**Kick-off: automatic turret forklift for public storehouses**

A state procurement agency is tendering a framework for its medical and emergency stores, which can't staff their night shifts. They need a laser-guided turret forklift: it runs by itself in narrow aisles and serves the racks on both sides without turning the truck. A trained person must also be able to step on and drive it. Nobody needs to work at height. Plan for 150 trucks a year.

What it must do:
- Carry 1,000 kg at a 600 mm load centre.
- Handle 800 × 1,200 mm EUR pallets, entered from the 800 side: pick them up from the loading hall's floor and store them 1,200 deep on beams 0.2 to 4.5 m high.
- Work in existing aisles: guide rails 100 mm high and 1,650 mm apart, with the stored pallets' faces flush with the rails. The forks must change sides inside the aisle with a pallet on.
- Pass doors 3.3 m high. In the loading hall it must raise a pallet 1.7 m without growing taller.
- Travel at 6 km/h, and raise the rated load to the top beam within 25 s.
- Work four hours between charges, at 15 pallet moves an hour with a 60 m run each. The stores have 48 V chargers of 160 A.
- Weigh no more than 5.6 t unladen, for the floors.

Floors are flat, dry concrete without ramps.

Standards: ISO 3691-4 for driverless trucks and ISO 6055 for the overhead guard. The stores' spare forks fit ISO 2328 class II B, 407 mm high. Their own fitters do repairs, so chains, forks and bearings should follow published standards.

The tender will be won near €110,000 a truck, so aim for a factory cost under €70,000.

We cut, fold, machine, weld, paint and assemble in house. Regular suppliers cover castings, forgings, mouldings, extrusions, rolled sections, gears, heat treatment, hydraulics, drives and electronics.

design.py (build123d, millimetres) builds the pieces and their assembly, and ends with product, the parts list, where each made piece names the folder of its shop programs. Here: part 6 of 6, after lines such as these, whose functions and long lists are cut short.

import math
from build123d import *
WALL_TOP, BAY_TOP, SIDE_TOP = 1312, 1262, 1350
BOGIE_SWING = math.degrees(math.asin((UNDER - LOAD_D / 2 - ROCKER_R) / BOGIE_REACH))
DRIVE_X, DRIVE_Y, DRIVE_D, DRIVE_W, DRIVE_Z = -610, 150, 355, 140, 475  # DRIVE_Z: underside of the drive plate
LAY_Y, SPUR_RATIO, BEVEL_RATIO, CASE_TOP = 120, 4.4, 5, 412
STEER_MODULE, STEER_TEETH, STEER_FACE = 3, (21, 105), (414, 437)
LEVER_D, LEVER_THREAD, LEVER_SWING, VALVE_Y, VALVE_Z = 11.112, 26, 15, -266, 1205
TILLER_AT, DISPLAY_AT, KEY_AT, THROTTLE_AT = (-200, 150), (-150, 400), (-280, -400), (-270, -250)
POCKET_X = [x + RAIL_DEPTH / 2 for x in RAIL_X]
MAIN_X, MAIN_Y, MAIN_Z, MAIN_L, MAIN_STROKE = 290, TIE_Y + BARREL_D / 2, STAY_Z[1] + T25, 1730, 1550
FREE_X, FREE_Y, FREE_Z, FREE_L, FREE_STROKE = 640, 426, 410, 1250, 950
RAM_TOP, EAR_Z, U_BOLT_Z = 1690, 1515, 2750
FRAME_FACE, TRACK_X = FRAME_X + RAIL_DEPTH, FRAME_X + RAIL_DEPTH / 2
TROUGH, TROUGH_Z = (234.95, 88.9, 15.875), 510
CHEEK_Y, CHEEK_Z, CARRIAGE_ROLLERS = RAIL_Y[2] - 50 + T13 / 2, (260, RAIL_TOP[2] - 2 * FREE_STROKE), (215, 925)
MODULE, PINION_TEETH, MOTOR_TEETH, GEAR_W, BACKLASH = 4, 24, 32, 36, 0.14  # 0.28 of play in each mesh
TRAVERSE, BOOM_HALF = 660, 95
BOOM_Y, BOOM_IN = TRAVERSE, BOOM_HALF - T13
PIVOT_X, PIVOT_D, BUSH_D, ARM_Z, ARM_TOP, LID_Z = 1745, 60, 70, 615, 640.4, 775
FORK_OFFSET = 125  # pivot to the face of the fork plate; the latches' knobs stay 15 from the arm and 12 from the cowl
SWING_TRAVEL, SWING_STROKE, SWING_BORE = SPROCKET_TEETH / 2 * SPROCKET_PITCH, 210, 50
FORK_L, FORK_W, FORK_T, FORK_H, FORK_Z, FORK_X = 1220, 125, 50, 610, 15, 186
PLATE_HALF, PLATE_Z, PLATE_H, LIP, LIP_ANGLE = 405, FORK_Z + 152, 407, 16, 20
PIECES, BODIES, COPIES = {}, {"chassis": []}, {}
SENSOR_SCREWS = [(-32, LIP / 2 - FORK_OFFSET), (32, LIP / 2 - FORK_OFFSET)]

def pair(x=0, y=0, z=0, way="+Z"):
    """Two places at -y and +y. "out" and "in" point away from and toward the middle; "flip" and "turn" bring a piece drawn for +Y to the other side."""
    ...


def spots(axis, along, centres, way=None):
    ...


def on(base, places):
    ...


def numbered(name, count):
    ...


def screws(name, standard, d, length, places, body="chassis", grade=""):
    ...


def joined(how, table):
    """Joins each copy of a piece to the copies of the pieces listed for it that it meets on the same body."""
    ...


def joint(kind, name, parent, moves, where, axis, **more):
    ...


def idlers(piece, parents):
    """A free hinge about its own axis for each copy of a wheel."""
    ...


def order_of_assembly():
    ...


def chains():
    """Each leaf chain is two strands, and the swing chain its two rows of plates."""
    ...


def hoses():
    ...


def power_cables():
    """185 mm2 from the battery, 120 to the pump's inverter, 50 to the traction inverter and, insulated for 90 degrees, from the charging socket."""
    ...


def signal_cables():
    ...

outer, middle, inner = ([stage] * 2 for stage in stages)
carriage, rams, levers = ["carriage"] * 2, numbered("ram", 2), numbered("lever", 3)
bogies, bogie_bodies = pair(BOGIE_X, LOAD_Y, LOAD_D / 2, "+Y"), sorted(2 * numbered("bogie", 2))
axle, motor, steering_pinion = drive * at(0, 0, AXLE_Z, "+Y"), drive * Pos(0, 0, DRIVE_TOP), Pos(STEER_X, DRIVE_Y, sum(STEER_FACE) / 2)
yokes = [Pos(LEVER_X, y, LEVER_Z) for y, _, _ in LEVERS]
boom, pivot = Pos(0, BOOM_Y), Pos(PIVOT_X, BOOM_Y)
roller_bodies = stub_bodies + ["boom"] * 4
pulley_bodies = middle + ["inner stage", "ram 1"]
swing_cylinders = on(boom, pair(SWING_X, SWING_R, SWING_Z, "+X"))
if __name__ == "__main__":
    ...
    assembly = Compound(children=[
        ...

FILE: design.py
        *screws("Sensor screw", "ISO4762", 6, 25, on(pivot, spots("Z", PLATE_Z - 14, SENSOR_SCREWS, "-Z")), "forks"),  # Sensor screw
    ])

    X, Y, Z = (1, 0, 0), (0, 1, 0), (0, 0, 1)
    product = {
        "name": "Laser-guided turret forklift, 1 t",
        "yearly": 150,
        "pieces": PIECES,
        "bodies": BODIES,
        # Welds are MAG fillets; the cowl's seam is TIG and the tank is leak tested. Screws are class 8.8, the head screws 10.9; all but those of the covers, and the levers, take threadlocker.
        "joins": joined("weld", {
            "Skirt": "Battery floor, Cross wall, Front wall, Inner wall, Bumper, Operator floor, Drive cheek, Rear post", "Battery floor": "Cross wall, Front wall",
            "Battery roof": "Cross wall, Front wall, Panel ledge", "Divider": "Battery roof, Cross wall, Front wall", "Tank base": "Tank spigot, Tank baffle",
            "Outrigger sole": "Inner wall, Outer wall", "Corner shelf": "Bumper, Skirt",
            "Belly plate": "Deck rib, Front beam", "Inner wall": "Deck rib, Belly plate, Front beam, Outrigger end, Outrigger nose", "Outer wall": "Outrigger end", "Deck": "Front wall, Deck rib",
            "Outrigger top": "Inner wall, Outer wall, Deck, Roller pad, Foot lug", "Partition": "Cross wall, Bumper, Operator floor, Drive plate, Door rail",
            "Drive plate": "Cross wall, Drive cheek", "Door rail": "Rear post", "Cross wall": "Hood ledge, Panel ledge, Guard seat", "Front wall": "Panel ledge, Guard seat, Mast stay",
            "Stay pad": "Mast stay", "Scanner shelf": "Deck rib, Guard bar, Guard slat", "Guide flange": "Guide arm, Guide gusset", "Guide arm": "Guide gusset",
            "Tank shell": "Tank base, Tank lid", "Guard side": "Guard bar, Guard slat", "Left guard side": "Guard bar, Guard slat",
            "Rail cover": "Rail flange, Notched flange, Foot boss, Stay side, Cylinder shelf", "Outer spine": "Outer tie, Top yoke", "Middle spine": "Middle tie",
            "Rail web": "Rail flange, Notched flange, Stub axle", "Rail flange": "Tie side, Heavy tie side, Top yoke, Cylinder shelf, Cylinder foot, Foot gusset, Cylinder bracket",
            "Notched flange": "Middle lug, Head block, Inner tie, Chain lug", "Inner cap": "Rail web, Rail flange", "Outer tie": "Tie side, Heavy tie side, Anchor arm, Top yoke",
            "Stay side": "Stay tie, Cylinder shelf", "Tie side": "Top yoke", "Heavy tie side": "Mast clamp bracket, Lamp arm", "Middle tie": "Middle lug, Sheave cheek", "Head plate": "Pulley hanger",
            "Centre post": "Inner tie, Inner cap", "Cylinder foot": "Foot gusset, Pulley lug", "Ram cheek": "Ram saddle, Pulley arm", "Pulley arm": "Pulley lug",
            "Carriage cheek": "Trough, Track, Carriage tie, Chain lug, Carriage clamp bracket, Stub axle", "Frame post": "Track, Trough", "Trough": "Limit cam, Hose fence, Trough liner",
            "Hood cheek": "Carriage tie, Hood plate", "Tower side": "Tower top, Tower bottom, Tower back, Tower front, Motor plate", "Tower back": "Stop dog, Load stub, Chain arm",
            "Left tower side": "Tower top, Tower bottom, Tower back, Tower front, Motor plate",
            "Tower front": "Beam side, Beam floor, Arm plate", "Beam side": "Beam floor, Beam end, Arm plate",
            "Arm plate": "Pivot boss, Cylinder yoke, Cowl post", "Cowl wall": "Cowl lid", "Nut strip": "Right cover, Left cover"})
        + joined("press", {
            "Wheel hub": "Wheel bearing outer", "Mast roller race": "Stub axle, Short stub, Long stub", "Track roller race": "Load stub", "Chain sheave": "Sheave bush",
            "Pivot bush": "Beam floor, Pivot boss", "Shaft bearing outer": "Tower top", "Shaft bearing inner": "Traverse shaft", "Cross pin": "Pivot block",
            "Rocker": "Wheel axle, Rocker bush", "Rack pin": "Rack, Track",
            "Post plug": "Rear post", "Grommet": "Front wall, Cross wall, Battery roof, Divider", "Dash grommet": "Dash", "Boom grommet": "Tower front, Beam floor, Trough", "Line grommet": "Tower back"})
        + [[f"Lead grommet-{k + 1}", f"{wall}-1", "press"] for k, wall in enumerate(("Bumper", "Bumper", "Partition", "Cross wall"))]
        + joined("snap", {"Circlip": "Sheave pin, Long sheave pin"})
        + joined("glue", {"Load tyre": "Wheel hub", "Pad shim": "Stub axle, Thrust pad", "Lever bezel": "Dash", "Floor mat": "Operator floor"}),
        "joints": [
            joint("hinge", "steering", "chassis", "drive unit", (DRIVE_X, DRIVE_Y, DRIVE_Z), Z, range=[-90, 90]),
            joint("hinge", "drive", "drive unit", "drive wheel", axle.position, Y),
            joint("slide", "free lift", "inner stage", "carriage", (POCKET_X[2], 0, CARRIAGE_ROLLERS[0]), Z, range=[0, 2 * FREE_STROKE]),
            joint("slide", "mast lift", "chassis", "middle stage", (POCKET_X[1], 0, MAIN_Z), Z, range=[0, MAIN_STROKE]),
            joint("slide", "traverse", "carriage", "boom", (TRACK_X, BOOM_Y, TROUGH_Z), Y, range=[-2 * TRAVERSE, 0]),
            joint("hinge", "swing", "boom", "forks", (PIVOT_X, BOOM_Y, ARM_Z), Z, range=[0, 180]),
            joint("slide", "inner lift", "middle stage", "inner stage", (POCKET_X[2], 0, MAIN_Z), Z, range=[0, MAIN_STROKE]),
            *[joint("slide", name, "inner stage", name, place.position, Z, range=[0, FREE_STROKE]) for name, place in zip(rams, pair(FREE_X, FREE_Y, EAR_Z))],
            joint("slide", "swing rod 1", "boom", "swing rod 1", swing_cylinders[0].position, X, range=[0, SWING_TRAVEL]),
            joint("slide", "swing rod 2", "boom", "swing rod 2", swing_cylinders[1].position, X, range=[-SWING_TRAVEL, 0]),
            *[joint("hinge", name, "chassis", name, bogie.position, Y, range=[-BOGIE_SWING, BOGIE_SWING]) for name, bogie in zip(numbered("bogie", 2), bogies)],
            *idlers("Lay shaft", "drive unit"), *idlers("Traction rotor", "chassis"), *idlers("Steering shaft", "chassis"), *idlers("Traverse shaft", "boom"),
            *idlers("Traverse output", "boom"), *idlers("Castor fork", "chassis"), *idlers("Castor wheel", "castor swivel"), *idlers("Wheel hub", bogie_bodies),
            *idlers("Guide roller", "chassis"), *idlers("Mast roller", roller_bodies), *idlers("Track roller", "boom"), *idlers("Chain sheave", middle + rams),
            *idlers("Hose pulley", pulley_bodies), *idlers("Fan rotor", "chassis"),
            joint("hinge", "steering wheel", "chassis", "steering wheel", (*TILLER_AT, WALL_TOP), Z, holds_by=["Steering sensor-1", "Steering spindle-1"]),
            *[joint("hinge", name, "chassis", name, yoke.position, Y, range=[-LEVER_SWING, LEVER_SWING], holds_by=["Control valve-1", f"Lever yoke-{k + 1}"])
              for k, (name, yoke) in enumerate(zip(levers, yokes))]],
        "stops": [{"joint": name, "at": end, "between": between} for name, end, between in [
            ("mast lift", 0, ["Main rod-1", "Main cylinder-1"]), ("mast lift", MAIN_STROKE, ["Main rod-1", "Main cylinder-1"]),
            ("free lift", 0, ["Carriage cheek-1", "Carriage stop-1"]), ("free lift", 2 * FREE_STROKE, ["Carriage cheek-1", "Inner cap-1"]),
            ("traverse", -2 * TRAVERSE, ["Stop dog-1", "Buffer-1"]), ("traverse", 0, ["Stop dog-2", "Buffer-2"]),
            ("swing", 0, ["Fork plate-1", "Swing buffer-1"]), ("swing", 180, ["Fork plate-1", "Swing buffer-2"]),
            *[(f"bogie {k}", side * BOGIE_SWING, [f"Rocker-{2 * k}", f"Outrigger top-{k}"]) for k in (1, 2) for side in (-1, 1)],
            *[(name, side * LEVER_SWING, [f"Lever yoke-{k + 1}", "Control valve-1"]) for k, name in enumerate(levers) for side in (-1, 1)]]],
        "couples": [
            {"follows": "lay shaft", "drive": "drive", "ratio": -BEVEL_RATIO, "between": ["Lay shaft-1", "Output shaft-1"], "unit": True},
            {"follows": "traction rotor", "drive": "lay shaft", "ratio": -SPUR_RATIO, "between": ["Input pinion-1", "Lay shaft-1"], "unit": True},
            {"follows": "steering pinion", "drive": "steering", "ratio": -STEER_TEETH[1] / STEER_TEETH[0], "between": ["Steering pinion-1", "Ring gear-1"]},
            {"follows": "inner lift", "drive": "mast lift", "ratio": 1, "cable": True},
            *[{"follows": name, "drive": "free lift", "ratio": 0.5, "cable": True} for name in rams],
            {"follows": "traverse shaft", "drive": "traverse", "ratio": 360 / (math.pi * MODULE * PINION_TEETH), "between": ["Traverse pinion-2", "Rack-2"]},
            {"follows": "traverse motor", "drive": "traverse shaft", "ratio": -PINION_TEETH / MOTOR_TEETH, "between": ["Motor gear-1", "Traverse pinion-2"]},
            *[{"follows": f"swing rod {k}", "drive": "swing", "ratio": side * SWING_TRAVEL / 180, "cable": True} for k, side in ((1, 1), (2, -1))]],

        "drives": [
            {"joint": "drive", "by": ["Traction motor-1", "Traction rotor-1"], "rated": 560, "peak": 1400, "speed": 627, "brake": True},  # 27 N m x 22 x 0.94; 7 km/h
            {"joint": "steering", "by": ["Steering motor-1", "Steering shaft-1"], "rated": 500, "peak": 900, "speed": 55},  # 2.1 N m x 300 x 0.8
            {"joint": "mast lift", "by": ["Main cylinder-1", "Main rod-1"], "rated": 61500, "peak": 66500, "speed": 108, "brake": True},  # two bores of 56 at 125 bar and the relief's 135; holding valve
            {"joint": "free lift", "by": ["Free cylinder-1", "Free rod-1"], "rated": 28300, "peak": 29500, "speed": 215, "brake": True},  # the same at 115 and 120 bar, halved by the chains
            {"joint": "traverse", "by": ["Traverse motor-1", "Traverse output-1"], "rated": 2880, "peak": 6700, "speed": 250, "brake": True},  # 3.2 N m x 64 x 0.9 at 64 mm
            {"joint": "swing", "by": ["Swing cylinder-2", "Swing rod-2"], "rated": 1300, "peak": 1410, "speed": 26, "brake": True}],  # 1649 mm2 at 61 mm, 130 and 140 bar; pilot checks
        "tools": [{"on": "Fork-1", "at": [PIVOT_X, BOOM_Y - FORK_OFFSET - FORK_T - 600, FORK_Z + FORK_T], "payload_kg": 1000}],
        "carries": [{"on": ["Fork-1", "Fork-2"], "newtons": 9810}],
        "rolls": {"along": X, "driven_by": "drive",
                  "wheels": [["drive", "Drive tyre-1"], ["castor wheel", "Castor wheel-1"], *[[f"load wheel {k}", f"Load tyre-{k}"] for k in range(1, 5)]]},
        # 48 V, 600 A: battery plug, main fuse, contactor, fuse bar; from there 400 A to the pump inverter (350 A drawn) and 250 A to the traction inverter (150 A, 330 at its peak),
        #   each with three phases to its motor. The 200 A charging fuse and the 15 A control fuse lie ahead of the contactor.
        # 48 V, 50 A: steering controller; one cable to its motor and angle signals.
        # 48 V, 15 A: control fuse, key switch, converter (9 A). The key wakes the safety controller, which closes the contactor; with the key off nothing draws current.
        # 24 V, 16 A: converter; safety controller, navigation computer, display, lamps, scanners, fan and the mast cable's 24 V core.
        # 48 V, 40 A: mast cable, made for energy chains and bends of five diameters. From its plug in the divider five leads go to the 40 A fuse, the negative bar, the converter (24 V),
        #   the computer (CAN) and the safety controller (stop circuit). It ends at the traverse servo (25 A), whose plug loops on to valve board 2 and the boom's stop button.
        # Traction inverter: brake and motor encoder. Steering controller: handwheel. Navigation computer: scanner, display, CAN to all drives.
        # Safety controller: four stop buttons, key, foot switch, throttle, three safety scanners, both height encoders and two pressure sensors of each lift; its outputs hold the contactor, the brake,
        #   the inverters' enable and the supply of the valve boards, and work beacon and horn. It blocks travel with less than 250 mm of lift, holds it to 2.5 km/h with the forks over 0.5 m, and to creep and
        #   straight ahead with the mast extended. A wire that doesn't follow its lift (broken, or a slack chain) stops the truck. So does a load of 1100 kg, weighed by either lift's pressure
        #   less the pads' friction at the boom's reach; then it only lowers.
        # Valve board 1: raising and lowering coil of each lift; charging contact. The levers' sensors join CAN at its supply plug.
        # Valve board 2: two swing coils; both limit switches, pallet sensor. The swing encoder joins CAN at its supply plug.
        # Oil, 175 bar, 32 l/min: tank (28 l; the rams take 12), pump, control valve; a hose of its own to each lift cylinder (DN10 and DN8, under 6 m/s) and two to the
        #   swing valve (DN6, thermoplastic, for bends of 40), whose reliefs open at 140 bar; back through the filter. The lifts' own reliefs let them raise 2.1 t at most; the truck tips at 2.7.
        "cables": chains() + hoses() + power_cables() + signal_cables(),
        "order": order_of_assembly(),
        "show": [
            {"move": {"free lift": 400}, "seconds": 0.4},
            {"move": {"drive": 360}, "seconds": 0.6},
            {"move": {"free lift": 1900}, "seconds": 1},
            {"move": {"mast lift": 900}, "seconds": 1},
            {"move": {"traverse": -1320}, "seconds": 1},
            {"move": {"mast lift": 960}, "seconds": 0.4},
            {"move": {"traverse": 0}, "seconds": 1},
            {"move": {"mast lift": 0}, "seconds": 0.8},
            {"move": {"free lift": 300}, "seconds": 0.8},
            {"move": {"traverse": -1320, "swing": 180}, "seconds": 1.5},
            {"move": {"drive": 0}, "seconds": 1},
            {"move": {"steering": 60}, "seconds": 0.6}],
        "spec": {"grams": 5_000_000, "volts": 48},
    }
